# Magneto wall telephone with writing desk

**Who it is for**
Homes, shops and small stations on manual exchanges that supply no speech power. Users must call, be called and take notes at the wall.

**Volume and cost**
- 2,000 a year
- Works cost up to €600 a set; up to €60,000 of dedicated tooling
- Finish to suit good household furniture

**Size and mass**
- Up to 760 mm high, 360 mm wide and 320 mm deep over all rigid parts
- Up to 14 kg with cells; handset up to 0.7 kg

**Calling and speaking**
- Sends at least 80 V and 3 W at 20 Hz, with the hand turning at 320 rpm or less and pushing with 10 N or less
- Rings on 40 to 90 V at 20 Hz
- Can signal the exchange without ringing other sets on the line
- Lifting or hanging up the handset switches the line between bell and speech
- A handset left lying about must not drain the cells
- The mouthpiece adjusts to different faces

**Writing**
- Holds a 180 x 150 mm pad, either way round, without it sliding off
- Slopes 20 to 28 degrees
- Carries 150 N anywhere, front edge included

**Fits**
- Flat indoor wall, 5 mm wall screws
- Two No. 6 (IEC R40) dry cells, 1.5 V, each up to 67 mm across and 170 mm over the terminals
- Two line wires and an earth wire; the overhead line brings lightning surges, which must go to earth

**Service**
- Cells reached without tools, with no line-connected part exposed beside them
- Works reached with a screwdriver while the set hangs on the wall

The designer's answer:

## Loads from the hand, the forearm and the line

- **Desk:** 150 N at the front edge, 285 mm from the wall. With a 14 kg set whose weight acts about 120 mm out, the two upper wall screws share (150 × 0.285 + 137 × 0.12) / 0.40 ≈ 150 N, or 75 N each.
- **Crank:** 3 W out and, I assume, as much in losses. I design the drive for 0.8 N·m, about four times the working torque.
- **Handset cups and push button:** 50 N for rough handling.
- **Speech loop:** 3 V across a 60 ohm transmitter and a 1 ohm coil winding is 49 mA.
- **Grip bar:** 7 N at its far end, the weight of a handset at the 0.7 kg limit, must not close it. The leaf (7.5 x 0.91 mm, stiffness EI 51,800 N·mm²) meets its contact, 1.5 mm below, at 6 × 1.5 × 51,800 / (19² × 77) ≈ 16.8 N on the bar's pip, or 16.8 × 30.5 / 54.5 ≈ 9 N at the far end. A 6 x 0.61 mm leaf would close at 2 N. The bar stops 1 degree down, to spare the leaf.

## Three floors in one narrow cabinet

Cells stand at the foot behind a door, the generator sits on a shelf above them, and the bell hangs under the desk. Handset, lightning arrester and number card are on the backboard above.

| Choice | Taken | Rejected | Why it loses |
|---|---|---|---|
| Bell | Under the desk | Above the cradle | 76 mm gongs on a 686 mm set make 762 mm before any clearance, over the limit |
| Cells | Own bay at the foot | Behind the generator | Reached only past line-connected works |
| Drive | One gear pair | Crank on the armature | 20 Hz needs 1,200 rpm by hand |
| Speech battery switch | Bar in the grip | Cradle switch | A handset left on the desk draws 49 mA until noticed |
| Backboard | Veneered plywood, solid edges | Solid wide board | Moves with the seasons against the glued sides, and costs more |

## Making 20 Hz by hand

A two-pole armature gives one cycle a turn. Module 1 gears of 78 and 18 teeth step up 4.33 : 1, so the crank turns at 1,200 / 4.33 = 277 rpm. At 6 W that is 0.21 N·m, or 4 N on a 54 mm crank.

Three horseshoe magnets clamp to two steel pole pieces 70 mm long. The armature runs 0.3 mm from the poles. Its end discs are non-magnetic stainless steel, so the flux has to pass through the wound web.

The generator frame is on the line, so a phenolic hub joins spindle and crank, with a 3 mm web between their sockets. At 0.8 N·m its 12 mm pin, which reaches 2 mm into each wall, presses with 0.8 / 0.010 / 5 ≈ 16 MPa, which is low beside the 100 MPa and more that the laminate bears in compression.

## A crank that switches itself

The generator must be out of circuit at rest, and the home bell silent while calling. I use the crank's first movement. A cross pin climbs two 30 degree slots in the gear's sleeve and shifts the spindle 2.5 mm outward. A contact spring follows it, which frees the generator and shorts the bell. The slot ends then drive the gear, and a coil spring returns the spindle.

A push button moves the generator from the second line wire to earth, to call the exchange alone.

## Hanging up does the switching

The handset hangs 84 mm from the cradle pivot and the switch rod stands 20 mm from it. A 0.6 kg handset puts 5.9 × 84 / 20 ≈ 25 N on the rod. The spring (1.5 N/mm, compressed 13.1 mm) pushes back with about 20 N, so the weight wins. When the handset is lifted the lever rises 10 degrees and the rod 3.5 mm, which drops the bell and closes the speech circuit.

## A bell that lifts off with the desk

The desk must come off for access, and trailing wires would hinder that. Two screws under it press on spring leaves and connect the bell. The gongs' rims stand about 6 mm out through openings in the curved apron. These openings run out at its top edge, so the gongs lift away with the desk.

The rocker swings only 1.5 degrees each way, and 0.8 mm non-magnetic pips keep it off the iron, so that it lets go at high ringing voltage.

Sideways screws into two cleats hold the desk. With 150 N at the front edge, 32 mm beyond the sides, they hold down 150 × 32 / 87 ≈ 55 N between them.

## Keeping line voltage out of the battery bay

The bay is 194 x 123 x 246 mm. Its door tips out on two pins and closes on ball catches. The generator's fixing screws are live and come up through the shelf from this bay, so an insulating plate covers them. The speech loop touches the line nowhere, so its fuse can sit in this bay, under the shelf.

## Pieces, materials and processes

| Pieces | Material | Process and what it asks |
|---|---|---|
| Backboard, shelf | Plywood | Routed; round inside corners |
| Apron | 4 mm plywood | Cut flat, bent hot to 128.5 mm inside radius |
| Sides, desk, mouldings, door frame | Mahogany | Routed, or moulded along the grain |
| Pole pieces, yoke, rocker | Mild steel | Milled, or cut from sheet; zinc-plated |
| Armature, cores, spindle, pinion | Free-cutting steel | Turned; pinion hobbed, 18 teeth avoid undercut |
| Magnets | 100Cr6 | Bent soft, hardened, ground; clamped, no threads |
| Gear, posts, mount, tubes | Brass C360 | Turned; gear hobbed |
| End plates, cups, gongs, terminals | Brass C260 | Cut, spun or stamped |
| Contact leaves | Phosphor bronze, silvered | Stamped |
| Grip, horn, caps | Bakelite | Pressed; draft and straight cores |
| Insulators, button, crank handle | Phenolic laminate | Turned, milled or cut |

The tooling limit decides where metal dies go. Terminals, contact leaves and contact discs come to 38,000 blanks a year and earn them. Most other sheet parts are cut without dies. Four press moulds take the shapes that would be slow to machine.

Bought: cells, fuse and holder, speech capsules, cord, ball catches, mica, webbing, spring pins and screws.

## Order of assembly

1. Fit backboard, shelf, rail, apron and door to the left side, then glue on the right side. The door is then captive.
2. Fit cornice, arrester, terminals and induction coil.
3. Build the generator, magnets last; screw it to the shelf, cover its screws, fix the fuse beside them, and pin on the crank.
4. Fit the ledge with its switches, then the cradle.
5. Build the bell on its frame and set the rocker's stroke; screw it under the desk, then set the gongs.
6. Wire, fit base and desk, put in the cells through the door, and hang up the handset.

## Check against the brief

| Target | Verdict |
|---|---|
| Height, width, depth | Met: 686 of 760, about 324 of 360 (cord spout to crank handle) and 285 of 320 mm, with the battery door shut |
| Set 14 kg; handset 0.7 kg | Estimated 12.3 and just under 0.6 kg; to be weighed |
| 80 V, 3 W | Estimated 90 V; 3 W isn't shown. At 80 V it draws 37.5 mA, which loses 19 V in the 500 ohm armature, so the winding must generate at least 99 V. To be worked out from the magnets' flux, and to be tested under that load; if it falls short, magnets or winding must change |
| 320 rpm; 10 N | 277 rpm, met; about 4 N, to be tested |
| Rings on 40 to 90 V | Estimated 35 to 100 V; to be tested |
| Exchange alone | Met, by the button |
| Switching by the handset | Met by layout. Lift falls to an estimated third of the handset's weight once the leaves are pressed; to be tested |
| No drain | Met on a flat surface, where the cups keep the grip bar clear. If the grip lies across an edge, the bar may carry the handset's weight, up to 7 N; by the sum above it closes only at 9 N, at the cost of a 20 N grip in speech; to be tested. A short could overheat the cells' leads, so a 0.5 A fuse, ten times the speech current, stands in the plus lead. The 80 mm of lead from the terminal up to it are unprotected, and so is the lead between the cells, which would short one of them if it touched the minus lead. This stays open: both need insulating sleeves, which aren't in the model yet |
| Adjustable mouthpiece | Met: the horn turns when its ring is slackened |
| Pad | Met: 270 x 210 mm of desk above a 6.5 mm stop |
| Slope 20 to 28 degrees | Met: 21, one inside the limit. I kept it shallow for hand room over the crank: 27 mm now, 16 mm at 28 degrees. At 18.5 degrees 31 mm would remain, but the slope would miss the limit by 1.5. The bell hangs 20 mm clear of the generator's magnets |
| 150 N on the desk | By the sums above, a light 75 N on each upper wall screw and 55 N on the two desk screws; the front corners are to be tested |
| Wall screws, cells, wires | Met: four screws, two 69 mm wells for 67 mm cells, 246 mm of height for their 170, seven terminals |
| Surges | A 0.2 mm perforated mica gap to earth; to be tested |
| Cells without tools, nothing live | Met: the door pulls open by its knob, and the plate covers all four live screws |
| Works reached on the wall | Met: two screws free the desk |
| Cost and tooling | Not costed. Plywood, few dies and bought capsules serve them, but parts, labour and tools must be priced against €600 and €60,000 before release |
| Household finish | Mahogany with nickel-plated and black fittings; the buyer has yet to judge a sample |

One more weak spot: if the crank is eased off instead of let go, the spindle may rest about 0.75 mm short of home. The bell should be back on the line by then, which a test must confirm.

design.py (build123d, millimetres) builds the pieces and their assembly, and ends with product, the parts list, where each made piece names the folder of its shop programs. Its other words: bodies: what moves as one, the first standing still; joins: how the copies of a body hold; joints: a tree, each at 0 in the pose drawn; holds_by: the pair that keeps a setting, or hand, or load; loose: taken away before the rest moves; stops: copies that meet at the end of a range; couples: gears, screws, belts and cables; followers: pushed along until they touch; springs: their two ends; cables: drawn only; order: each copy with the way it comes from, and how far; show: about six seconds of the product at work; stands: false if it is held, hung or bolted down; mounted: what a wall, door or bench holds; slings: cloth or cord fast to two bodies; bends: pressed aside as the other moves; carries: the load of its use; yearly: how many are made in a year; spec: the ratings, loads, sizes and flows of such a product. Part 1 of 3:

FILE: design.py
"""Magneto wall telephone with a writing desk."""
from functools import cache
from math import acos, cos, degrees, pi, radians, sin, tan

from build123d import *


# Cabinet. Heights count from the underside of the base, depths from the wall.
HALF, DEPTH, SIDE_T, BACK_T, HOUSING, REBATE = 112, 168, 15, 25, 6, 11
INNER = HALF - SIDE_T
TONGUE = INNER + REBATE
WIDE, BACK_TOP, SCROLL_Z, BASE_T, LIPPING = 135, 664, 415, 20, 6
SWEEP_Y, SWEEP_Z, SWEEP_R = 119, 420, 137  # the arc that carries the desk
APRON_R, APRON_T, APRON_FROM, APRON_TO = 132.5, 4, 11.6, 67
SOUND_X, SOUND_W, SOUND_H, SOUND_R = 46, 60, 28, 22
RAIL_Y, RAIL_Z, RAIL_H, RAIL_D, RAIL_LIP, COVE_R = 153, 280, 18, 24, 5, 9.5
SHELF_Z, SHELF_T, SHELF_SEAT = 266, 12, 4.5
LEDGE_Z, CREASE_Y, DESK_T, DESK_L, SLOPE = 461, 77, 18, 223, 21
CLEAT_L, CLEAT_H, CLEAT_Y, CLEAT_PLAY, LOCK_Y, LOCK_DROP = 70, 38, 100, 0.4, 112, 42
STOP_L, STOP_W, STOP_H, STOP_BEVEL, STOP_Y = 219, 9, 6.5, 30, 214.5
CORD_Y, CORD_Z, CORD_D = 52, 413, 7
# Mouldings, tier by tier: how far it stands proud, from and to what height, lower and upper radius
BASE_TIERS = [(10, 0, 12, 0, 3), (6, 12, 16.5, 0, 3), (2.5, 16.5, BASE_T, 0, 2)]
CORNICE_TIERS = [(2, 0, 3, 0, 0), (6, 3, 8, 3, 0), (12, 8, 18, 3, 6), (2, 18, 22, 0, 1)]

# Battery door
DOOR_W, DOOR_H, DOOR_T, DOOR_Y, DOOR_Z, FRAME_W = 193, 258, 16, 148, 150, 31
FRAME_TIERS = [(16, DOOR_T, 1), (26, 14, 3), (FRAME_W, 11, 1)]  # width, height, radius
PANEL_T, PANEL_Z, PANEL_LAP = 0.91, 6.5, 5
KEY_LEG, KEY_T, KEY_Z = 26, 3, 2.5
PIVOT_END, PIVOT_Z, DOOR_SWING = 20, 11, 80
LEAD_IN, LEAD_ANGLE, SEAT_DEPTH, SEAT_ANGLE, SEAT_LEAD, CATCH_R = 1.2, 30, 1.7, 118, 0.3, 3  # the seats lie ahead of the balls, which so draw the door shut
STAY_X, STAY_Y, STAY_Z, STAY_W, STAY_T, STAY_DROP = 85, 118, 225, 15, 1.5, 103  # two tapes, taut at the full swing
KNOB_DROP = 9

# Fittings on the backboard
CARD_Z, CARD_W, CARD_H, CARD_EAR, CARD_T, FRAME_T = 648, 38, 21, 22, 0.3, 1.21
ARRESTER_X, ARRESTER_Z, ARRESTER_R, ARRESTER_T = 82, 528, 24.5, 3
LINE_T, MICA_T, LINE_HOLE, INLET_Z, EARTH_D, EARTH_L, EARTH_FLANGE = 0.76, 0.2, 13, 426, 9, 19, 13
BOARD_X, BOARD_Z, BOARD_W, BOARD_T, TERMINALS, TERMINAL_PITCH = 5, 395, 20, 8, 7, 14
TERMINAL_W, TERMINAL_T, TERMINAL_FIX, TERMINAL_EYE = 10, 1.9, 8, 17

# Cradle and button
MOUNT_Z, MOUNT_R, BOSS_R, BOSS_L, SPIGOT_R, MOUNT_BORE = 615, 21, 12, 25, 9, 13
PIVOT_BACK, LEVER_L, LEVER_R, TILT = 3, 61, 4, 5
BAR_D, PRONG_X, BALL_R, STUB = 7, 62, 7.5, 8
PRONG_W, PRONG_T, PRONG_UP, PRONG_DOWN, HOOK_R = 10, 1.9, 35, 6, 13
PRONG_TIP, PRONG_END_R, CURL, CURL_R = 5.5, 4.5, 60, 10
# A strip is a list of straights and of bends (angle, inner radius)
PRONG_PATH = [PRONG_TIP, (CURL, CURL_R), PRONG_UP + PRONG_DOWN, (-145, HOOK_R), 2.5, (80, 6), 6]
ROD_Y, ROD_D, STROKE, SPARE = 42, 6, 3.5, 0.8
BUTTON_X, BUTTON_Y, BUTTON_STROKE, BUSH_H = -77, 9, 2.5, 2

# Contacts
LEAF_L, LEAF_W, LEAF_T, LEAF_EYE, LANE, PAD, GROOVE_W, GROOVE_DEPTH, TAG_T = 38, 6, 0.3, 9, 8, 10, 6.2, 1, 0.3
SET_T, SET_ANGLE, SET_R, SET_FREE = 0.38, 3, 1, 2.7  # leaves that are closed at rest are bent so much further than they sit
BRIDGE_R, BRIDGE_T = 14, 1.52
SWITCH_T, SWITCH_W, SWITCH_Y, PAD_X, SPRING_SEAT = 12, 43, 5, 37, 9
SPEECH_PAD, BREAK_PAD, FAR_PAD = 15.8, 16.5, 21.2  # floors of the grooves
DESK_LEAF_X, DESK_LEAF_Y, DESK_CONTACT_Y = 22, 21, 22.9
PLUNGER_L, COLLAR_L, SOCKET, ROD_WELL, BUTTON_WELL = 28, 6, 5, 14, 9.7

# Generator
GEN_X, CRANK_Y, CRANK_Z = 20, 118, 350
MODULE, GEAR_TEETH, PINION_TEETH, BACKLASH = 1, 78, 18, 0.08
CENTRES = MODULE * (GEAR_TEETH + PINION_TEETH) / 2
POLE_L, POLE_H, POLE_IN, POLE_OUT, ARMATURE_R, AIR_GAP = 70, 48, 9, 25, 18, 0.3
PLATE_T, SHAFT_D, SLEEVE_D, PLAY = 4.76, 8, 14, 0.05
PLATE_OUT = POLE_L / 2 + PLATE_T
MAGNET_W, MAGNET_T, MAGNET_PITCH, MAGNET_LEG, STRAP_T, STRAP_Z = 20, 8, 25, 66, 1.9, 14
ARMATURE_L, WEB_L, WEB_T, CHANNEL_W, CHANNEL_R = 60, 40, 8, 18, 3.5
REGISTER_R, REGISTER_L, REGISTER_DEPTH, REGISTER_PLAY, DISC_T, DISC_SCREW_R = 16.5, 1.5, 1.3, 0.02, 4, 12.8
GEAR_X, GEAR_W, SEAT_D, CAM_X, CAM_TURN, SHIFT = 41.5, 6, 16, 55, 46, 2.5
CAM_SLOT_L, CAM_SLOT_W, CAM_SLOPE = 5.2, 3.2, 30
WINDING_END, LINER_T, PIN_D, PIN_L, TIP_Z = 27.5, 0.3, 2.5, 20, 9.4  # collector pin and spindle end TIP_Z beyond the plate
SLEEVE_END, SLEEVE_CLIP, SPINDLE_CLIP, SPINDLE_DOME, PINION_PIN = 31, 33.5, 10.3, 3.5, 52
BLOCK_W, BLOCK_L, BLOCK_T, BLOCK_PAD, RINGING_Y = 26, 43, 6, 10.3, 57
GEN_ARMS = [(30.5, 6.5), (22.5, 3)]  # the generator spring's arms on the spindle and on the collector pin: length, and degrees of preload
GUARD_L, GUARD_W, GUARD_T = 62, 52, 1.5
FUSE_X, FUSE_Y, FUSE_T, FUSE_H, FUSE_CLIP = 70, 60, 3, 11, 8

# Crank
ARM_X, ARM_T, CRANK_R, CRANK_ANGLE, FLATS, HUB_D, HANDLE_L, COLLAR_T = 104, 3.04, 54, 140, 6.5, 13, 39, 3
HUB_X, HUB_END, HUB_PINS, SPINDLE_TIP, STUB_X, HANDLE_D, HANDLE_TAIL = 66, 102, (72, 93), 82, 87, 6, 7.5

GONG_X, GONG_Y, GONG_R, GONG_H, GONG_CORNER, GONG_T, GONG_TOP, GONG_HOLE = 45, 160, 38, 22, 18, 1.21, 28, 6.5
YOKE_T, YOKE_W, YOKE_Y, YOKE_H, CORE_X, CORE_Z, CORE_L, CHEEK_T = 1.9, 44, 94, 21, 14, 16, 43, 1.5
ROCKER_T, ROCKER_BACK, SWING, POST_HOLE = 7.94, 5, 1.5, 3.6
PIP_D, PIP_H, PIP_SHANK = 3, 0.8, 1.5
ROCKER_Y = YOKE_Y - CORE_L - PIP_H - CORE_X * tan(radians(SWING)) - ROCKER_BACK
STEM_Z = 14
ROCKER_SEAT = STEM_Z - 4
POLARISER_W, POLARISER_T, POLARISER_Z, POLARISER_PATH = 18, 4, 6, [17, (-90, 8), 41.4, (-90, 8), 4]
COIL_Y, COIL_L, COIL_Z, COIL_CHEEK = 55, 64, 22, 12  # induction coil
CELL_X, CELL_Y, CELL_D, CELL_H = 40, 70, 66, 152  # No. 6 (IEC R40) dry cells, 67 across at most
WELL_D, CELL_WELL, WELL_LEAD = 69, 6, 2

# Handset
GRIP_L, GRIP_R, BULB_R, TUBE_R, TUBE_FLAT, TUBE_SPIGOT = 96, 12.5, 18.5, 7.5, 3.5, 12
CUP_X, CUP_R, CUP_H, CUP_T, CUP_CORNER, CUP_PITCH = 108, 33, 20, 0.91, 3.7, 0.5
FLANGE_R, EAR_T, COVER_T, RING_FROM, RING_R, LIP, LIP_R = 32.6, 1.9, 1.21, 12.5, 34.2, 23.4, 31
NECK_L, HORN_DROP, HORN_REACH, MOUTH_R = 14, 36.5, 44, 28.5
NECK_BORE, THROAT_D = 11.5, 10
CAP_H, SPOUT_L = 12, 44
KEY_ANGLE, STEP_FLOOR, DEEP_FLOOR, STEP_FROM, STEP_TO = 125, 7.5, 4.5, -26.5, -18
BAR_PIVOT, BAR_STOP, BAR_PIN_Z, BAR_PIN_L, BAR_NOSE, BAR_SWING, GRIP_LEAF_T, GRIP_LEAF_W = -29.5, 21.3, 9.3, 14, 25, 1, 0.91, 7.5

# Places. Each frame's z is the axis, or the thickness, of the piece that stands in it.
FLIP, FORWARD, RIGHTWARD, LEFTWARD = Rot(180, 0, 0), Rot(90, 0, 0), Rot(0, 90, 0), Rot(0, -90, 0)
BOTH = (1, -1)
BACK = FORWARD
FACE = BACK * Pos(0, 0, BACK_T)
RIGHT, LEFT = (Plane((s * HALF, 0, 0), (0, -s, 0), (-s, 0, 0)).location for s in BOTH)
CORNICE = Pos(0, 0, BACK_TOP)
SHELF = Pos(0, 0, SHELF_Z)
RAIL = Pos(0, -RAIL_Y, RAIL_Z) * FORWARD
APRON = Pos(0, -SWEEP_Y, SWEEP_Z) * Rot(APRON_FROM, 0, 0)
LEDGE = Pos(0, -BACK_T, LEDGE_Z)
DESK = Pos(0, -CREASE_Y, LEDGE_Z + DESK_T) * Rot(SLOPE, 0, 0)
CLEATS = [DESK * Pos(s * (INNER - CLEAT_PLAY - SIDE_T / 2), -CLEAT_Y, HOUSING - DESK_T) for s in BOTH]
DOOR = Pos(0, -DOOR_Y, DOOR_Z) * FORWARD
MEMBERS = [DOOR * Rot(0, 0, 90 * k) * Pos(0, -(DOOR_W if k % 2 else DOOR_H) / 2) for k in range(4)]
DOOR_PINS, CATCHES = ([DOOR * Pos(s * INNER, up * (DOOR_H / 2 - PIVOT_END), PIVOT_Z) * Rot(0, -90 * s, 0) for s in BOTH] for up in (-1, 1))
SEATS = [DOOR * Pos(s * DOOR_W / 2, DOOR_H / 2 - PIVOT_END, PIVOT_Z + SEAT_LEAD) * Rot(0, -90 * s, 0) for s in BOTH]
BALL_IN = CATCH_R / sin(radians(SEAT_ANGLE / 2)) + SEAT_LEAD / tan(radians(SEAT_ANGLE / 2)) - SEAT_DEPTH - (INNER - DOOR_W / 2)
STAYS = [Plane((s * STAY_X, STAY_T / 2 - DOOR_Y, STAY_Z), (0, 0, -1), (1, 0, 0)).location for s in BOTH]
KNOB = DOOR * Pos(0, DOOR_H / 2 - KNOB_DROP)
CARD = FACE * Pos(0, CARD_Z)
ARRESTER = FACE * Pos(ARRESTER_X, ARRESTER_Z)
ARRESTER_DISC = ARRESTER * Pos(0, 0, LINE_T + MICA_T)
BOARD = FACE * Pos(BOARD_X, BOARD_Z)
CORD_HOLE = LEFT * Pos(-CORD_Y, CORD_Z) * FLIP
SADDLES = [frame * Pos(hand * CORD_Y, CORD_Z - 17, SIDE_T) for frame, hand in ((LEFT, -1), (RIGHT, 1))]  # for the handset's cord, and for the installer's line
MOUNT = FACE * Pos(0, MOUNT_Z)
PIVOT = MOUNT * Pos(0, 0, -PIVOT_BACK)
LEVER = PIVOT * Rot(TILT, 0, 0)
CROSS = Pos((LEVER * Pos(0, 0, LEVER_L)).position)
HANDSET = CROSS * Pos(0, -STUB - PRONG_T - HOOK_R, TUBE_R - PRONG_DOWN - HOOK_R)
GRIP = HANDSET * Rot(KEY_ANGLE, 0, 0)
TUBES = [HANDSET * Rot(0, 0, a) * Pos(GRIP_L / 2, 0) * RIGHTWARD for a in (0, 180)]
EAR, MOUTH = (HANDSET * Rot(0, 0, a) * Pos(CUP_X, 0, -TUBE_FLAT) * FLIP for a in (0, 180))
CAP = HANDSET * Pos(-CUP_X, 0, -TUBE_FLAT)
SWITCH = Pos(0, -ROD_Y, LEDGE_Z) * FLIP
PLUNGERS = [SWITCH * Pos(0, 0, STROKE + SPARE - ROD_WELL), SWITCH * Pos(BUTTON_X, BUTTON_Y, -BUTTON_WELL)]
BUTTON = SWITCH * Pos(BUTTON_X, BUTTON_Y, -DESK_T) * FLIP
ROD_L = MOUNT_Z - (ROD_Y - BACK_T + PIVOT_BACK) * tan(radians(TILT)) - LEVER_R - LEDGE_Z - (ROD_WELL - STROKE - SPARE - SOCKET)
GEN = Pos(GEN_X, -CRANK_Y, CRANK_Z - CENTRES)
POLES = [GEN, GEN * Rot(0, 0, 180)]
RIGHT_PLATE, LEFT_PLATE = (GEN * Plane((s * POLE_L / 2, 0, 0), (0, s, 0), (s, 0, 0)).location for s in BOTH)
BLOCK = LEFT_PLATE * Pos(0, 0, PLATE_T)
GUARD = Pos(GEN_X, -CRANK_Y, SHELF_Z) * FLIP
FUSE = Pos(FUSE_X, -FUSE_Y, SHELF_Z) * FLIP
ARMATURE = GEN * RIGHTWARD * Rot(0, 0, 180 / PINION_TEETH)
GEAR = GEN * Pos(0, 0, CENTRES) * RIGHTWARD
SPINDLE = GEAR * Rot(0, 0, CRANK_ANGLE)
HANDLE = SPINDLE * Pos(CRANK_R, 0, ARM_X + ARM_T)
COLLAR = Pos(HALF, -CRANK_Y, CRANK_Z) * RIGHTWARD
RINGER = DESK * Pos(0, -GONG_Y, -DESK_T) * FLIP
GONGS = [RINGER * Pos(s * GONG_X, 0) for s in BOTH]
CORES = [RINGER * Pos(s * CORE_X, -YOKE_Y, CORE_Z) * Rot(-90, 0, 0) for s in BOTH]
PIPS = [core * Pos(0, 0, CORE_L) for core in CORES]
ROCKER = RINGER * Pos(0, -ROCKER_Y, ROCKER_SEAT)
COIL = SHELF * Pos(-GEN_X, -COIL_Y, SHELF_T + COIL_Z) * RIGHTWARD
COIL_CHEEKS = [COIL * Pos(0, 0, s * (COIL_L + COIL_CHEEK) / 2) for s in BOTH]
CELLS = [Pos(s * CELL_X, -CELL_Y, BASE_T - CELL_WELL) for s in BOTH]

# Contact leaves, each on the floor of its groove, at its screw and pointing along x
SPEECH_LEAVES, BELL_LEAVES, MAKE_LEAVES, BREAK_LEAVES = (
    [SWITCH * Pos(x + PAD_X, y + s * lane * LANE, floor) * Rot(0, 0, 180) for s in BOTH]
    for x, y, lane, floor in [(0, 0, 0.5, SPEECH_PAD), (0, 0, 1.5, FAR_PAD), (BUTTON_X, BUTTON_Y, 0.5, FAR_PAD), (BUTTON_X, BUTTON_Y, 1.5, BREAK_PAD)])
DESK_LEAVES = [SWITCH * Pos(s * DESK_LEAF_X, DESK_LEAF_Y, SWITCH_T - GROOVE_DEPTH) * Rot(0, 0, 90) for s in BOTH]
OPEN_LEAVES, SET_LEAVES = SPEECH_LEAVES + MAKE_LEAVES, BELL_LEAVES + BREAK_LEAVES + DESK_LEAVES
BRIDGES = [plunger * Pos(0, 0, PLUNGER_L) for plunger in PLUNGERS]
DESK_CONTACTS = [DESK * Pos(s * DESK_LEAF_X, -DESK_CONTACT_Y, -DESK_T) * FLIP * Rot(0, 0, 90 - 90 * s) for s in BOTH]
GEN_SPRING = BLOCK * Pos(0, CENTRES / 2, BLOCK_PAD) * Rot(0, 0, 90)
RINGING_CONTACT = BLOCK * Pos(0, RINGING_Y, BLOCK_T)
BLOCK_HOLES = [BLOCK * Pos(s * 9, 38, BLOCK_T) for s in BOTH]
FRAME_TAG, SPRING_TAG = BLOCK_HOLES[0], GEN_SPRING * Pos(0, 0, LEAF_T) * Rot(0, 0, 180)
ARMATURE_TAG = ARMATURE * Pos(11, 0, ARMATURE_L / 2) * Rot(0, 180, 0)
COLLECTOR = ARMATURE * FLIP * Pos(0, 0, PLATE_OUT + TIP_Z - PIN_L)
GRIP_LEAF = GRIP * Pos(STEP_TO - 2.5, 0, STEP_FLOOR)
GRIP_CONTACT = GRIP * Pos(14, 0, DEEP_FLOOR) * Rot(0, 0, 180)
GRIP_WIRES = [GRIP_LEAF * Pos(-4, 0), GRIP_CONTACT * Pos(7.9, 0)]  # under the solder eyes
BAR_PINS = [GRIP * Pos(x, 0, BAR_PIN_Z) * FORWARD for x in (BAR_PIVOT, BAR_STOP)]

# Screws and dowels, each at the face that its head bears on
BASE_SCREWS = [Pos(s * (HALF - SIDE_T / 2), -y) * FLIP for s in BOTH for y in (55, 125)]
WALL_HOLES = [FACE * Pos(s * 60, z) for s in BOTH for z in (225, 420)]  # reached through the door, and with the desk off
LEDGE_SCREWS = [BACK * Pos(s * 98, LEDGE_Z + DESK_T / 2) * FLIP for s in BOTH]
BACK_SCREWS = [BACK * Pos(s * (INNER + REBATE / 2), z) * FLIP for s in BOTH for z in (100, 370)]
STAY_SCREWS = [*(stay * Pos(0, STAY_T / 2) * Rot(-90, 0, 0) for stay in STAYS), *(Pos(s * STAY_X, -STAY_Y, SHELF_Z - STAY_T) * FLIP for s in BOTH)]
CORNICE_DOWELS = [CORNICE * Pos(s * 90, -BACK_T / 2) for s in BOTH]
RAIL_DOWELS = [RAIL * Pos(s * INNER, RAIL_H / 2, 7) * Rot(0, -90 * s, 0) for s in BOTH]
DESK_SCREWS = [DESK * Pos(s * (HALF - 6), -LOCK_Y, -LOCK_DROP) * Rot(0, 90 * s, 0) for s in BOTH]
CARD_SCREWS = [CARD * Pos(s * CARD_EAR, 0, CARD_T + FRAME_T) for s in BOTH]
MOUNT_SCREWS = [MOUNT * Rot(0, 0, a) * Pos(16.5, 0, 3) for a in (30, 150)]
BOARD_SCREWS = [BOARD * Pos(s * (TERMINALS + 1) * TERMINAL_PITCH / 2, 0, BOARD_T) for s in BOTH]
POSTS = [BOARD * Pos((k - TERMINALS // 2) * TERMINAL_PITCH, -TERMINAL_FIX / 2, BOARD_T) for k in range(TERMINALS)]
FIXING_SCREWS = [post * Pos(0, TERMINAL_FIX, TERMINAL_T) for post in POSTS]
SADDLE_SCREWS = [saddle * Pos(s * 9, 0, 0.8) for saddle in SADDLES for s in BOTH]
SWITCH_SCREWS = [SWITCH * Pos(x, y, SWITCH_T) for x, y in [(0, 21), (-60, -11)]]
COLLAR_SCREWS = [COLLAR * Pos(s * 11.5, 0, COLLAR_T) for s in BOTH]
GUARD_SCREWS = [GUARD * Pos(s * (GUARD_L / 2 - 6), 0, GUARD_T) for s in BOTH]
FUSE_SCREWS = [FUSE * Pos(s * 15.5, 0, FUSE_T) for s in BOTH]
GEN_SCREWS = [pole * Pos(s * MAGNET_PITCH / 2, 17, -POLE_H / 2 - SHELF_SEAT) * FLIP for pole in POLES for s in BOTH]
PLATE_SCREWS = [plate * Pos(x * 18, y * 16, PLATE_T) for plate in (RIGHT_PLATE, LEFT_PLATE) for x in BOTH for y in BOTH]
STRAPS = [pole * Pos(0, POLE_OUT + MAGNET_T, STRAP_Z) * Rot(-90, 0, 0) for pole in POLES]
STRAP_SCREWS = [strap * Pos(s * MAGNET_PITCH / 2, 0, STRAP_T) for strap in STRAPS for s in BOTH]
BLOCK_SCREWS = [FRAME_TAG * Pos(0, 0, TAG_T), BLOCK_HOLES[1]]
DISC_SCREWS = [ARMATURE * end * Pos(0, s * DISC_SCREW_R, ARMATURE_L / 2 + DISC_T) for end in (Pos(), FLIP) for s in BOTH]
BRIDGE_SCREWS = [bridge * Pos(0, 0, BRIDGE_T) for bridge in BRIDGES]
CORE_SCREWS = [core * FLIP * Pos(0, 0, YOKE_T) for core in CORES]
GONG_SCREWS = [*(gong * FLIP for gong in GONGS), *(gong * Pos(0, 0, GONG_TOP + 1) for gong in GONGS)]
ROCKER_SCREWS = [RINGER * Pos(0, -ROCKER_Y) * FLIP, ROCKER * Pos(0, 0, ROCKER_T + 0.76)]
YOKE_SCREWS = [RINGER * Pos(x, y, YOKE_T) for x, y in [(20, 0), (-20, 0), (14, -32), (-14, -32)]]
POLARISER_NUT = RINGER * Pos(0, -YOKE_Y - YOKE_T - POLARISER_T, 13) * FORWARD
COIL_SCREWS = [cheek * Pos(COIL_Z + SHELF_T, 0) * RIGHTWARD for cheek in COIL_CHEEKS]

TUBE_SCREWS = [HANDSET * Pos(s * (GRIP_L - TUBE_SPIGOT) / 2, 11.3) * Rot(-90, 0, 0) for s in BOTH]
CAP_SCREWS = [MOUTH * Pos(0, s * 11, CUP_T) for s in BOTH]

UP, DOWN = (Align.CENTER, Align.CENTER, Align.MIN), (Align.CENTER, Align.CENTER, Align.MAX)
PITCH = {2: 0.4, 2.5: 0.45, 3: 0.5, 4: 0.7, 5: 0.8, 6: 1}
LOCK_T = 0.5  # spring washers, as tightened


def outline(*corners):
    """A face through corners (x, y), or (x, y, radius) where it is rounded."""
    with BuildSketch() as sketch:
        with BuildLine():
            Polyline([c[:2] for c in corners], close=True)
        make_face()
        for x, y, radius in (c for c in corners if len(c) > 2 and c[2]):
            fillet(sketch.vertices().sort_by_distance((x, y, 0))[0], radius)
    return sketch.sketch


def turned(*corners):
    """A piece turned about z, from the corners (r, z) of its half section."""
    with BuildPart() as piece:
        with BuildSketch(Plane.XZ):
            add(outline(*corners))
        revolve(axis=Axis.Z)
    return piece.part

def ring(outer, bore, length, z=0):
    return turned((bore / 2, z), (outer / 2, z), (outer / 2, z + length), (bore / 2, z + length))


def strip(path, thickness, width):
    """A bent strip that starts along x; positive bends turn toward y, and its width lies along z."""
    with BuildPart() as piece:
        with BuildLine() as middle:
            end, way = Vector(), Vector(1, 0)
            for move in path:
                if isinstance(move, tuple):
                    edge = JernArc(end, way, move[1] + thickness / 2, move[0])
                else:
                    edge = Line(end, end + way * move)
                end, way = edge @ 1, edge % 1
        with BuildSketch(Plane.YZ):
            Rectangle(thickness, width)
        sweep(path=middle.wire())
    return piece.part


def holes(d, depth, places, frame=Pos(), sink=0, below=0):
    """Drills the piece that stands in frame, down from each place or from below it."""
    with Locations([frame.inverse() * place * Pos(0, 0, -below) for place in places]):
        Cylinder(d / 2, depth, align=DOWN, mode=Mode.SUBTRACT)
        if sink:
            Cone(0, sink / 2, sink / 2, align=DOWN, mode=Mode.SUBTRACT)


def tapped(d, depth, places, frame=Pos(), below=0):
    """Blind metric threads, drilled three pitches deeper."""
    holes(d, depth, places, frame, below=below)
    holes(d - PITCH[d], depth + 3 * PITCH[d], places, frame, below=below)


def seen(frame, places):
    """Where places lie in the plane of a frame."""
    return [tuple((frame.inverse() * place).position)[:2] for place in places]


# ---- Cabinet

def moulding(half, depth, tiers):
    with BuildPart() as piece:
        for proud, low, high, *radii in tiers:
            with BuildPart() as tier:
                with Locations((0, 0, low)):
                    Box(2 * (half + proud), depth + proud, high - low, align=(Align.CENTER, Align.MAX, Align.MIN))
                for end, radius in zip((0, -1), radii):
                    if radius:
                        fillet(tier.edges().group_by(Axis.Z)[end].sort_by(Axis.Y)[:3], radius)
    return piece.part


def make_base():
    with BuildPart() as base:
        add(moulding(HALF, DEPTH, BASE_TIERS))
        with Locations(CELLS):  # wells for two IEC R40 cells
            add(turned((0, 0), (WELL_D / 2, 0), (WELL_D / 2, CELL_WELL - WELL_LEAD), (WELL_D / 2 + WELL_LEAD, CELL_WELL), (0, CELL_WELL)), mode=Mode.SUBTRACT)
        holes(4.5, BASE_T, BASE_SCREWS, sink=8)
    return base.part


def make_cornice():
    with BuildPart() as cornice:
        add(moulding(WIDE, BACK_T, CORNICE_TIERS))
        holes(8, 13, [dowel * FLIP for dowel in CORNICE_DOWELS], CORNICE)
    return cornice.part


# Where the solid edge meets the plywood; the step lies behind the ledge
EDGE_JOINT = [(TONGUE, LEDGE_Z + DESK_T / 2, 4.5), (WIDE - LIPPING, LEDGE_Z + DESK_T / 2, 4.5), (WIDE - LIPPING, BACK_TOP)]


def make_backboard_edge():  # it hides the plies, and ends in the scroll
    with BuildPart() as edge:
        with BuildSketch():
            add(outline((TONGUE, SCROLL_Z), (HALF + 2, SCROLL_Z), (HALF + 2, SCROLL_Z + 16, 14), (WIDE, SCROLL_Z + 28, 20), (WIDE, BACK_TOP), *EDGE_JOINT[::-1]))
        extrude(amount=BACK_T)
    return edge.part


def make_backboard():
    with BuildPart() as back:
        with BuildSketch():
            add(outline((0, BASE_T), (TONGUE, BASE_T), *EDGE_JOINT, (0, BACK_TOP)))
            mirror(about=Plane.YZ)
        extrude(amount=BACK_T)
        with BuildSketch(Plane.XY.offset(BACK_T)):  # the mount's spigot drops into this
            SlotCenterPoint((0, MOUNT_Z + 3.5), (0, MOUNT_Z), 2 * SPIGOT_R + 0.4)
        extrude(amount=-11, mode=Mode.SUBTRACT)
        with BuildSketch():  # wire grooves behind the arrester
            with Locations((ARRESTER_X, ARRESTER_Z)):
                SlotOverall(2 * LINE_HOLE + 10, 10)
            SlotCenterPoint((ARRESTER_X, (ARRESTER_Z + INLET_Z) / 2), (ARRESTER_X, INLET_Z), 10)
        extrude(amount=5, mode=Mode.SUBTRACT)
        holes(EARTH_D - 0.1, BACK_T, [ARRESTER], BACK)
        holes(5.5, BACK_T, [*(ARRESTER * Pos(s * LINE_HOLE, 0) for s in BOTH), *WALL_HOLES], BACK)
        holes(8, BACK_T, [FACE * Pos(ARRESTER_X, INLET_Z)], BACK)
        holes(4.5, BACK_T, LEDGE_SCREWS, BACK, sink=8)
        holes(4, BACK_T, BACK_SCREWS, BACK, sink=7)
        holes(8, 14, CORNICE_DOWELS, BACK)
        holes(1.4, 10, CARD_SCREWS, BACK, below=CARD_T + FRAME_T)
        holes(1.8, 18, MOUNT_SCREWS, BACK, below=3)
        holes(2.1, 16, BOARD_SCREWS, BACK, below=BOARD_T)
    return back.part


def side(hand, frame):  # inside corners keep the radius of the cutter
    """A side with its inner face up; hand is 1 on the right and -1 on the left."""
    foot = DEPTH + 13
    top = RAIL_Z + RAIL_H - 6
    with BuildPart() as panel:
        with BuildSketch():
            with Locations((SWEEP_Y, SWEEP_Z)):
                Circle(SWEEP_R)
            add(outline((0, BASE_T), (DEPTH, BASE_T), (DEPTH, RAIL_Z - 2, 1.6), (DEPTH + 2, RAIL_Z - 2), (DEPTH + 2, top, 9), (foot, top), (foot, LEDGE_Z), (0, LEDGE_Z)))
            fillet(vertices().sort_by_distance((foot, top + 6, 0))[0], 4)
            crease = CREASE_Y - DESK_T * tan(radians(SLOPE / 2))
            add(outline((-50, 0), (0, 0), (0, SCROLL_Z - 0.5), (BACK_T + 0.5, SCROLL_Z - 0.5, 1.6), (BACK_T + 0.5, LEDGE_Z), (crease, LEDGE_Z),
                        (crease + DESK_L, LEDGE_Z - DESK_L * tan(radians(SLOPE))), (crease + DESK_L, BACK_TOP), (-50, BACK_TOP)), mode=Mode.SUBTRACT)
        extrude(amount=SIDE_T)
        with BuildSketch(Plane.XY.offset(SIDE_T)):  # rebate for the backboard
            Rectangle(BACK_T, LEDGE_Z, align=Align.MIN)
        extrude(amount=-REBATE, mode=Mode.SUBTRACT)
        with BuildSketch(Plane.XY.offset(SIDE_T)):  # housings for shelf and apron
            with Locations((DOOR_Y / 2 - 5, SHELF_Z)):
                RectangleRounded(DOOR_Y, SHELF_T + 0.2, 3.5, align=(Align.CENTER, Align.MIN))
            with BuildLine(mode=Mode.PRIVATE):
                groove = CenterArc((SWEEP_Y, SWEEP_Z), APRON_R - (APRON_T + 0.3) / 2, 0, -APRON_TO)
            SlotArc(groove, APRON_T + 0.3)
        extrude(amount=-HOUSING, mode=Mode.SUBTRACT)
        if hand < 0:
            mirror(about=Plane.YZ, mode=Mode.REPLACE)
        k = hand < 0
        holes(6, 12.5, [RAIL_DOWELS[k]], frame)
        holes(7.9, 10, [CATCHES[k]], frame)
        holes(4.3, 10, [DOOR_PINS[k]], frame)
        holes(10, SIDE_T, [frame * Pos(hand * CORD_Y, CORD_Z, SIDE_T)], frame)  # the cord leaves on the left; the installer's line comes in on the right
        holes(2.8, SIDE_T, [DESK_SCREWS[k]], frame)
        holes(5.5, 6, [DESK_SCREWS[k] * FLIP], frame)
        holes(2.8, 27, BASE_SCREWS[2 * k:2 * k + 2], frame, below=BASE_T)
        holes(2.5, 22, BACK_SCREWS[2 * k:2 * k + 2], frame, below=BACK_T)
        holes(2.1, 12, SADDLE_SCREWS[2 - 2 * k:4 - 2 * k], frame, below=0.8)
    return panel.part


def make_left_side():
    return side(-1, LEFT)


def make_right_side():
    with BuildPart() as panel:
        add(side(1, RIGHT))
        holes(HUB_D + 2, SIDE_T, [COLLAR], RIGHT)
        holes(1.4, 10, COLLAR_SCREWS, RIGHT, below=COLLAR_T)
    return panel.part


def make_cord_bush():
    r = CORD_D / 2 + 0.3
    return turned((r, -SIDE_T), (4.95, -SIDE_T), (4.95, 0), (7.5, 0), (7.5, 2.5, 1), (r, 2.5, 1.5))


def make_shelf():  # its front edge stops the door
    tongue, notch = INNER + HOUSING - 0.2, DOOR_Y - 12
    with BuildPart() as shelf:
        with BuildSketch():
            add(outline((0, -BACK_T), (0, -DOOR_Y), (INNER - 4, -DOOR_Y), (INNER - 4, -notch, 3.5), (tongue, -notch), (tongue, -BACK_T)))
            mirror(about=Plane.YZ)
        extrude(amount=SHELF_T)
        holes(4.5, SHELF_SEAT, GEN_SCREWS, SHELF)
        holes(9.5, SHELF_T, [screw * FLIP for screw in GEN_SCREWS], SHELF)
        holes(1.4, 9.5, GUARD_SCREWS, SHELF, below=GUARD_T)
        holes(1.4, 8, FUSE_SCREWS, SHELF, below=FUSE_T)
        holes(2.1, 10.5, STAY_SCREWS[2:], SHELF, below=STAY_T)
        holes(3.4, SHELF_T, COIL_SCREWS, SHELF)
        holes(10, SHELF_T, [Pos(CELL_X, -40, SHELF_T)])
    return shelf.part


def make_screw_guard():  # the generator's screws are on the line; this shuts them off from the battery bay
    with BuildPart() as guard:
        with BuildSketch():
            RectangleRounded(GUARD_L, GUARD_W, 4)
        extrude(amount=GUARD_T)
        holes(2.4, GUARD_T, GUARD_SCREWS, GUARD)
    return guard.part


def make_rail():
    lip = RAIL_H - RAIL_LIP
    with BuildPart() as rail:
        with BuildSketch(Plane.YZ):
            add(outline((0, 0), (RAIL_H, 0), (RAIL_H, RAIL_D), (lip, RAIL_D), (lip, RAIL_D / 2, COVE_R), (0, RAIL_D / 2)))
        extrude(amount=INNER, both=True)
        holes(6, 15, [dowel * FLIP for dowel in RAIL_DOWELS], RAIL)
    return rail.part


APRON_W = 2 * (INNER + HOUSING - 0.2)


def make_apron():
    with BuildPart() as apron:
        with BuildSketch():
            with Locations((0, APRON_T / 2 - APRON_R)):
                Rectangle(APRON_W, APRON_T)
        revolve(axis=Axis.X, revolution_arc=APRON_TO - APRON_FROM)
        with BuildSketch(Plane.XZ.rotated((degrees(SOUND_H / (APRON_R - APRON_T / 2)), 0, 0))):
            with GridLocations(2 * SOUND_X, 1, 2, 1):
                RectangleRounded(SOUND_W, 2 * SOUND_H, SOUND_R, align=(Align.CENTER, Align.MIN))
        extrude(amount=SWEEP_R, mode=Mode.SUBTRACT)
    return apron.part


LEDGE_SECTION = [(0, 0), (0, DESK_T), (BACK_T - CREASE_Y, DESK_T), (BACK_T - CREASE_Y + DESK_T * tan(radians(SLOPE)), 0)]


def make_ledge():
    with BuildPart() as ledge:
        with BuildSketch(Plane.YZ):
            add(outline(*LEDGE_SECTION))
        extrude(amount=WIDE, both=True)
        holes(11, ROD_WELL, [SWITCH], LEDGE)  # wells for the plungers
        holes(11, BUTTON_WELL, [SWITCH * Pos(BUTTON_X, BUTTON_Y)], LEDGE)
        holes(ROD_D + 0.5, DESK_T, [SWITCH], LEDGE)
        holes(8, DESK_T, [BUTTON], LEDGE)
        holes(2.1, 14, SWITCH_SCREWS, LEDGE, below=SWITCH_T)
        holes(2.8, 22, LEDGE_SCREWS, LEDGE, below=BACK_T)
    return ledge.part


def make_desk():
    clip = 11
    with BuildPart() as desk:
        with BuildSketch():
            add(outline((0, 0), (0, -DESK_L), (WIDE - clip, -DESK_L, 8), (WIDE, clip - DESK_L, 8), (WIDE, 0)))
            mirror(about=Plane.YZ)
        extrude(amount=-DESK_T)
        with BuildSketch(Plane.XY.offset(-DESK_T)):  # housings for the cleats
            with Locations(seen(DESK, CLEATS)):
                RectangleRounded(SIDE_T + 0.1, CLEAT_L + 8, 3.5)
        extrude(amount=HOUSING, mode=Mode.SUBTRACT)
        holes(2.1, 15, YOKE_SCREWS, DESK, below=YOKE_T)
        holes(2.1, 13, DESK_CONTACTS, DESK)
        holes(11, 5, [*GONGS, RINGER * Pos(0, -ROCKER_Y)], DESK)  # room for screw heads
    return desk.part


def make_cleat():
    with BuildPart() as cleat:
        Box(SIDE_T, CLEAT_L, CLEAT_H, align=DOWN)
        holes(1.8, SIDE_T, DESK_SCREWS[:1], CLEATS[0], below=SIDE_T - 6 + CLEAT_PLAY)
    return cleat.part


def make_paper_stop():
    with BuildPart() as stop:
        with BuildSketch():
            Rectangle(STOP_L, STOP_W)
        extrude(amount=STOP_H, taper=STOP_BEVEL)
    return stop.part


# ---- Battery door

def frame_member(length):
    """Moulded, grooved for the panel, mitred and slotted for the keys; the outer edge lies on x."""
    steps = [c for k, (w, h, r) in enumerate(FRAME_TIERS) for c in [(FRAME_TIERS[k - 1][0] if k else 0, h), (w, h, r)]]
    with BuildPart() as member:
        with BuildSketch(Plane.YZ):
            add(outline((FRAME_W, 0), (0, 0), *steps))
            with Locations((FRAME_W - PANEL_LAP, PANEL_Z)):
                Rectangle(PANEL_LAP, 1, align=Align.MIN, mode=Mode.SUBTRACT)
        extrude(amount=length / 2, both=True)
        with BuildSketch():
            Trapezoid(length, FRAME_W, 45, align=(Align.CENTER, Align.MIN))
        extrude(amount=DOOR_T, mode=Mode.INTERSECT)
        with Locations(Pos(-length / 2, 0, KEY_Z), Pos(length / 2, 0, KEY_Z) * Rot(0, 0, 90)):
            add(make_mitre_key(), mode=Mode.SUBTRACT)
    return member.part


def stile(k):
    """The right stile (0) or the left (1). The bevel on its back and the shallow seat ease the ball of the catch"""
    frame = MEMBERS[1 + 2 * k]
    with BuildPart() as member:
        add(frame_member(DOOR_H))
        with BuildSketch(Plane.YZ):
            add(outline((0, 0), (LEAD_IN, 0), (0, LEAD_IN / tan(radians(LEAD_ANGLE)))))
        extrude(amount=DOOR_H / 2, both=True, mode=Mode.SUBTRACT)
        with Locations(frame.inverse() * SEATS[k]):
            Cone(SEAT_DEPTH * tan(radians(SEAT_ANGLE / 2)), 0, SEAT_DEPTH, align=UP, mode=Mode.SUBTRACT)
        holes(4.1, 12, [DOOR_PINS[k] * FLIP], frame, below=INNER - DOOR_W / 2)
        holes(2.1, 11, [STAY_SCREWS[k]], frame, below=STAY_T)
    return member.part


def make_right_door_stile():
    return stile(0)


def make_left_door_stile():
    return stile(1)


def make_door_bottom_rail():
    return frame_member(DOOR_W)


def make_door_top_rail():
    with BuildPart() as rail:
        add(frame_member(DOOR_W))
        holes(3.4, DOOR_T, [KNOB * FLIP], MEMBERS[2], sink=6.8)
    return rail.part


@cache
def make_mitre_key():
    with BuildPart() as key:
        with BuildSketch():
            add(outline((0, 0), (KEY_LEG, 0), (0, KEY_LEG)))
        extrude(amount=KEY_T)
    return key.part


def make_door_panel():
    less = 2 * (FRAME_W - PANEL_LAP) + 1
    with BuildPart() as panel:
        with BuildSketch():
            RectangleRounded(DOOR_W - less, DOOR_H - less, 2)
        extrude(amount=PANEL_T)
    return panel.part


def make_door_knob():
    with BuildPart() as knob:
        add(turned((0, 0), (6.5, 0), (6.5, 2.5, 1), (4.5, 3.5), (4.5, 8), (0, 8)))
        with Locations((0, 0, 13)):
            Sphere(7)
        tapped(3, 11, [FLIP])
    return knob.part


# ---- Fittings on the backboard

def card_shape(less):
    w, h, r = CARD_W / 2 - less, CARD_H / 2 - less, 4 - less
    with BuildSketch() as shape:
        RectangleRounded(2 * w, 2 * h, 1)
        add(outline((w + 10, 0, r), (w - 2, h - 1), (2 - w, h - 1), (-w - 10, 0, r), (2 - w, 1 - h), (w - 2, 1 - h)))
        with GridLocations(2 * CARD_EAR, 1, 2, 1):
            Circle(1.15, mode=Mode.SUBTRACT)
    return shape.sketch


def make_number_frame():
    with BuildPart() as frame:
        with BuildSketch():
            add(card_shape(0))
            RectangleRounded(CARD_W - 8, CARD_H - 9, 0.8, mode=Mode.SUBTRACT)
        extrude(amount=FRAME_T)
    return frame.part


def make_number_card():
    with BuildPart() as card:
        extrude(card_shape(0.8), amount=CARD_T)
    return card.part


def make_arrester_disc():  # the earthed plate
    r, t = ARRESTER_R, ARRESTER_T
    return turned((2.75, 0), (r, 0), (r, t, 1), (r - 2, t), (r - 2.5, t - 0.5), (2.75, t - 0.5))


def make_arrester_washer():
    return turned((2.65, 0), (7, 0), (7, 3, 1), (5, 3), (5, 1), (2.65, 1))


def make_earth_bush():  # knurled into the backboard; the disc is screwed down on its flange, and the earth wire soldered into its tail
    r, top = EARTH_D / 2, LINE_T + MICA_T
    with BuildPart() as bush:
        add(turned((0, -EARTH_L), (r - 0.5, -EARTH_L), (r, 1 - EARTH_L), (r, 0), (EARTH_FLANGE / 2, 0), (EARTH_FLANGE / 2, top), (0, top)))
        tapped(5, 10.5, [Pos(0, 0, top)])
        holes(2, 4, [Pos(0, 0, -EARTH_L) * FLIP])
    return bush.part


def make_line_plate():  # one for each line, a mica gap away from earth
    with BuildPart() as plate:
        with BuildSketch():
            Circle(ARRESTER_R - 2.5)
            Circle(EARTH_FLANGE / 2 + 2, mode=Mode.SUBTRACT)
            split(bisect_by=Plane.YZ.offset(1.5))
            fillet(vertices(), 0.8)
        extrude(amount=LINE_T)
    return plate.part

def make_terminal_board():
    with BuildPart() as board:
        Box((TERMINALS + 2) * TERMINAL_PITCH, BOARD_W, BOARD_T, align=UP)
        holes(3, BOARD_T, FIXING_SCREWS, BOARD, below=TERMINAL_T)
        holes(3.2, BOARD_T, POSTS, BOARD)  # the binding screw's tip keeps the terminal from turning
        holes(3.4, BOARD_T, BOARD_SCREWS, BOARD)
    return board.part


def make_terminal():  # the set's own wires are soldered into its eye, so the binding screw takes one outside wire
    with BuildPart() as terminal:
        with BuildSketch():
            with Locations((0, TERMINAL_EYE / 2)):
                RectangleRounded(TERMINAL_W, TERMINAL_EYE + TERMINAL_W, 3)
            for y, d in ((0, 3), (TERMINAL_FIX, 3.4), (TERMINAL_EYE, 2.6)):
                with Locations((0, y)):
                    Circle(d / 2, mode=Mode.SUBTRACT)
        extrude(amount=TERMINAL_T)
    return terminal.part


# ---- Cradle and switch

def make_mount():  # the mouth of the bore stops the lever both ways
    r = MOUNT_BORE / 2
    with BuildPart() as mount:
        add(turned((r, -10), (SPIGOT_R, -10), (SPIGOT_R, 0), (MOUNT_R, 0), (MOUNT_R, 3, 1.5), (BOSS_R, 3, 1), (BOSS_R, BOSS_L, 4), (r, BOSS_L)))
        holes(3, 2 * SPIGOT_R, [PIVOT * RIGHTWARD], MOUNT, below=-SPIGOT_R)
        holes(ROD_D + 0.2, BOSS_R, [Pos(0, -BOSS_R, ROD_Y - BACK_T) * FORWARD])
        holes(2.8, 3, MOUNT_SCREWS, MOUNT)
    return mount.part

def make_lever():
    with BuildPart() as lever:
        Cylinder(LEVER_R, LEVER_L, align=UP)
        Sphere(MOUNT_BORE / 2 - 0.15, arc_size1=-50, align=None)
        with Locations((0, 0, LEVER_L)):
            Sphere(7)
        holes(3.1, 20, [RIGHTWARD], below=-10)
        holes(BAR_D + 0.1, 20, [Pos(0, 0, LEVER_L) * RIGHTWARD], below=-10)
    return lever.part


def make_cross_bar():
    with BuildPart() as bar:
        Cylinder(BAR_D / 2, 2 * PRONG_X)
    return bar.part


def make_prong_ball():
    with BuildPart() as ball:
        Sphere(BALL_R)
        Cylinder(4.5, STUB, align=UP)
        holes(BAR_D + 0.1, BALL_R + 0.5, [LEFTWARD], below=-BALL_R)
    return ball.part


PRONG = Plane((0, 0, 0), (0, -sin(radians(CURL)), -cos(radians(CURL))), (1, 0, 0)).location  # from the top tip, toward the upright
PRONG_TOP = Vector(PRONG_TIP, 0) + Vector(sin(radians(CURL)), 1 - cos(radians(CURL))) * (CURL_R + PRONG_T / 2)


def make_prong():
    with BuildPart() as prong:
        add(strip(PRONG_PATH, PRONG_T, PRONG_W))
        tips = prong.faces().sort_by(SortBy.AREA).filter_by(lambda face: abs(face.area - PRONG_T * PRONG_W) < 0.01)
        fillet([edge for tip in tips for edge in tip.edges().sort_by(SortBy.LENGTH)[:2]], PRONG_END_R)
    return prong.part


def make_rod():
    return turned((0, 0), (ROD_D / 2 - 0.4, 0), (ROD_D / 2, 0.4), (ROD_D / 2, ROD_L, 2.8), (0, ROD_L))


def make_plunger():  # it insulates the bridge from the rod
    r = (ROD_D + 0.1) / 2
    with BuildPart() as plunger:
        add(turned((r, 0), (5, 0), (5, COLLAR_L), (3, COLLAR_L), (3, PLUNGER_L), (0, PLUNGER_L), (0, SOCKET), (r, SOCKET)))
        tapped(3, 9.5, [Pos(0, 0, PLUNGER_L)])
    return plunger.part


def grooves(leaves, length, frame):
    """Each leaf lies in a groove, which keeps it from turning about its screw."""
    with Locations([frame.inverse() * leaf for leaf in leaves]):
        Box(length, GROOVE_W, FAR_PAD, align=UP, mode=Mode.SUBTRACT)


def make_switch_plate():
    with BuildPart() as plate:
        with Locations((PAD_X + PAD / 2, SWITCH_Y)):
            Box(PAD_X + PAD / 2 - BUTTON_X + 11, SWITCH_W, SWITCH_T, align=(Align.MAX, Align.CENTER, Align.MIN))
        with Locations((PAD_X, SWITCH_Y), (BUTTON_X + PAD_X, SWITCH_Y)):
            Box(PAD, SWITCH_W, FAR_PAD + GROOVE_DEPTH, align=UP)
        grooves(OPEN_LEAVES + BELL_LEAVES + BREAK_LEAVES, PAD, SWITCH)
        grooves(DESK_LEAVES, 2 * SWITCH_W, SWITCH)
        wells = [FLIP, Pos(BUTTON_X, BUTTON_Y) * FLIP]
        holes(9.5, SPRING_SEAT, wells)
        holes(6.3, SWITCH_T, wells)
        holes(3.4, SWITCH_T, SWITCH_SCREWS, SWITCH)
        tapped(3, 8.5, OPEN_LEAVES + SET_LEAVES, SWITCH)
    return plate.part


def leaf_blank(tip):
    """The flat of a leaf, from its solder tail to tip."""
    with BuildSketch() as blank:
        with Locations(((tip - PAD / 2) / 2, 0)):
            RectangleRounded(tip + PAD / 2, LEAF_W, 1.5)
        SlotCenterPoint((-LEAF_EYE / 2 - 2, 0), (-LEAF_EYE - 0.1, 0), 3.6)
        Circle(1.6, mode=Mode.SUBTRACT)
        with Locations((-LEAF_EYE, 0)):
            Circle(0.7, mode=Mode.SUBTRACT)
    return blank.sketch


def set_arm(length, t):
    """Flat from the screw to the edge of the pad, and then set toward -z."""
    with BuildPart() as arm:
        with Locations(Pos(0, 0, t / 2) * FORWARD):
            add(strip([PAD / 2, (-SET_ANGLE, SET_R), length], t, LEAF_W))
        fillet(arm.edges().filter_by(lambda edge: abs(edge.length - t) < 0.001 and edge.center().X > PAD), 1.5)
        Hole(1.6)
    return arm.part


def make_contact_leaf():  # open at rest
    with BuildPart() as leaf:
        extrude(leaf_blank(LEAF_L - PAD / 2), amount=LEAF_T)
    return leaf.part


def make_set_leaf():  # closed at rest, and follows what it presses on for 1.3 mm
    with BuildPart() as leaf:
        extrude(leaf_blank(PAD / 2 - 1), amount=SET_T)
        add(set_arm(LEAF_L - PAD, SET_T))
    return leaf.part


def make_bridge():  # the moving contact, which joins the leaves that it meets
    return ring(2 * BRIDGE_R, 3.2, BRIDGE_T)


def make_button_bush():
    depth = DESK_T - BUTTON_WELL - 0.5
    return turned((3.1, -depth), (3.98, -depth), (3.98, 0), (5.5, 0), (5.5, BUSH_H, 1), (3.1, BUSH_H))


STEM_L = SOCKET + DESK_T - BUTTON_WELL + BUSH_H + BUTTON_STROKE + 10


def make_button_stem():  # the bead meets the bush at the end of the stroke
    r = ROD_D / 2
    return turned((0, 0), (r - 0.4, 0), (r, 0.4), (r, STEM_L - 10), (4, STEM_L - 10), (4, STEM_L - 8, 0.8), (r, STEM_L - 8), (r, STEM_L + 1.6), (r - 0.4, STEM_L + 2), (0, STEM_L + 2))


def make_button():
    r = (ROD_D + 0.1) / 2
    return turned((r, 0), (4.5, 0), (7.5, 5, 4), (7.5, 7.5), (9, 8.5), (9, 11.5, 1), (0, 11.5), (0, 8), (r, 8))


# ---- Generator

def make_pole_piece():
    with BuildPart() as pole:
        with BuildSketch(Plane.YZ):
            with Locations((POLE_IN, 0)):
                Rectangle(POLE_OUT - POLE_IN, POLE_H, align=(Align.MIN, Align.CENTER))
            Circle(ARMATURE_R + AIR_GAP, mode=Mode.SUBTRACT)
        extrude(amount=POLE_L / 2, both=True)
        tapped(4, 9, PLATE_SCREWS[:2] + PLATE_SCREWS[6:], GEN, below=PLATE_T)
        tapped(4, 9, GEN_SCREWS[:2], GEN, below=SHELF_SEAT)
        tapped(4, 8, STRAP_SCREWS[:2], GEN, below=STRAP_T + MAGNET_T)
    return pole.part


def end_plate(bearing):
    low = 0.5 - POLE_H / 2
    with BuildPart() as plate:
        with BuildSketch():
            add(outline((-POLE_OUT, low, 2), (POLE_OUT, low, 2), (POLE_OUT, POLE_H / 2, 10), (11, CENTRES + 14, 10), (-11, CENTRES + 14, 10), (-POLE_OUT, POLE_H / 2, 10)))
        extrude(amount=PLATE_T)
        holes(SHAFT_D, PLATE_T, [Pos(0, 0, PLATE_T)])
        holes(bearing, PLATE_T, [Pos(0, CENTRES, PLATE_T)])
        holes(4.5, PLATE_T, PLATE_SCREWS[:4], RIGHT_PLATE, sink=9)
    return plate.part


def make_gear_end_plate():
    return end_plate(SLEEVE_D)


def make_contact_end_plate():
    with BuildPart() as plate:
        add(end_plate(SHAFT_D))
        holes(3, PLATE_T, BLOCK_HOLES, LEFT_PLATE, below=BLOCK_T)
    return plate.part


MAGNET_PATH = [MAGNET_LEG, (180, POLE_OUT), MAGNET_LEG]


def make_magnet():
    return strip(MAGNET_PATH, MAGNET_T, MAGNET_W)


def make_magnet_strap():
    with BuildPart() as strap:
        with BuildSketch():
            RectangleRounded(POLE_L - 4, 12, 3)
        extrude(amount=STRAP_T)
        holes(4.5, STRAP_T, STRAP_SCREWS[:2], STRAPS[0])
    return strap.part


JOURNAL_END = PLATE_OUT + 1.24


@cache
def make_armature():  # a shuttle, open at both ends so that it can be wound
    end, step = ARMATURE_L / 2, ARMATURE_L / 2 - REGISTER_L
    with BuildPart() as armature:
        add(turned((0, -end), (REGISTER_R, -end), (REGISTER_R, -step), (ARMATURE_R, -step), (ARMATURE_R, step), (REGISTER_R, step), (REGISTER_R, end), (0, end)))
        with GridLocations(WEB_T + ARMATURE_R, 1, 2, 1):
            Box(ARMATURE_R, CHANNEL_W, ARMATURE_L, mode=Mode.SUBTRACT)
        with BuildSketch(Plane.YZ):
            with GridLocations(1, WEB_L + end, 1, 2):
                RectangleRounded(CHANNEL_W, end, CHANNEL_R)
        extrude(amount=WEB_T, both=True, mode=Mode.SUBTRACT)
        tapped(3, 7, DISC_SCREWS, ARMATURE, below=DISC_T)
    return armature.part


def end_disc(end, bore):
    """Carries a journal. It is not magnetic, so that the flux must pass through the web and its winding."""
    r, seat, thrust = (SHAFT_D - PLAY) / 2, ARMATURE_L / 2, POLE_L / 2 - 0.2
    with BuildPart() as disc:
        add(turned((bore / 2, seat), (REGISTER_R + REGISTER_PLAY, seat), (REGISTER_R + REGISTER_PLAY, seat - REGISTER_DEPTH), (ARMATURE_R, seat - REGISTER_DEPTH), (ARMATURE_R, seat + DISC_T),
                   (6, seat + DISC_T), (6, thrust), (r, thrust), (r, end - 0.4), (r - 0.4, end), (bore / 2, end)))
        holes(3.4, DISC_T, DISC_SCREWS[:2], ARMATURE, sink=6.8)
    return disc.part


def make_drive_disc():
    with BuildPart() as disc:
        add(end_disc(PINION_PIN + 4, 0))
        holes(2.5, 2 * SHAFT_D, [Pos(0, 0, PINION_PIN) * RIGHTWARD], below=-SHAFT_D)
        holes(2, DISC_T, [ARMATURE_TAG], ARMATURE)  # for the tag that takes one end of the winding to the frame
    return disc.part


def make_collector_disc():
    return end_disc(JOURNAL_END, 5)


def winding_room(gap):
    """The room round the web, gap away from the iron."""
    end = ARMATURE_L / 2
    with BuildPart() as room:
        Box(28, CHANNEL_W - 2 * gap, 2 * WINDING_END)
        fillet(room.edges().filter_by(Axis.Y), 7)
        with BuildSketch(Plane.YZ):
            Rectangle(2 * CHANNEL_W, ARMATURE_L)
            with GridLocations(1, WEB_L + end, 1, 2):
                RectangleRounded(CHANNEL_W - 2 * gap, end - 2 * gap, CHANNEL_R - gap, mode=Mode.SUBTRACT)
        extrude(amount=WEB_T / 2 + gap, both=True, mode=Mode.SUBTRACT)
    return room.part


def make_armature_winding():
    return winding_room(LINER_T)


def make_slot_liner():
    return winding_room(0) - winding_room(LINER_T)


def make_pin_bush():  # insulates the collector pin
    return ring(4.95, PIN_D + 0.05, JOURNAL_END - ARMATURE_L / 2)


def make_collector_pin():  # the live end of the winding is soldered into its cup before the disc goes on
    return turned((0.6, 0), (PIN_D / 2, 0), (PIN_D / 2, PIN_L, 1), (0, PIN_L), (0, 3), (0.6, 3))
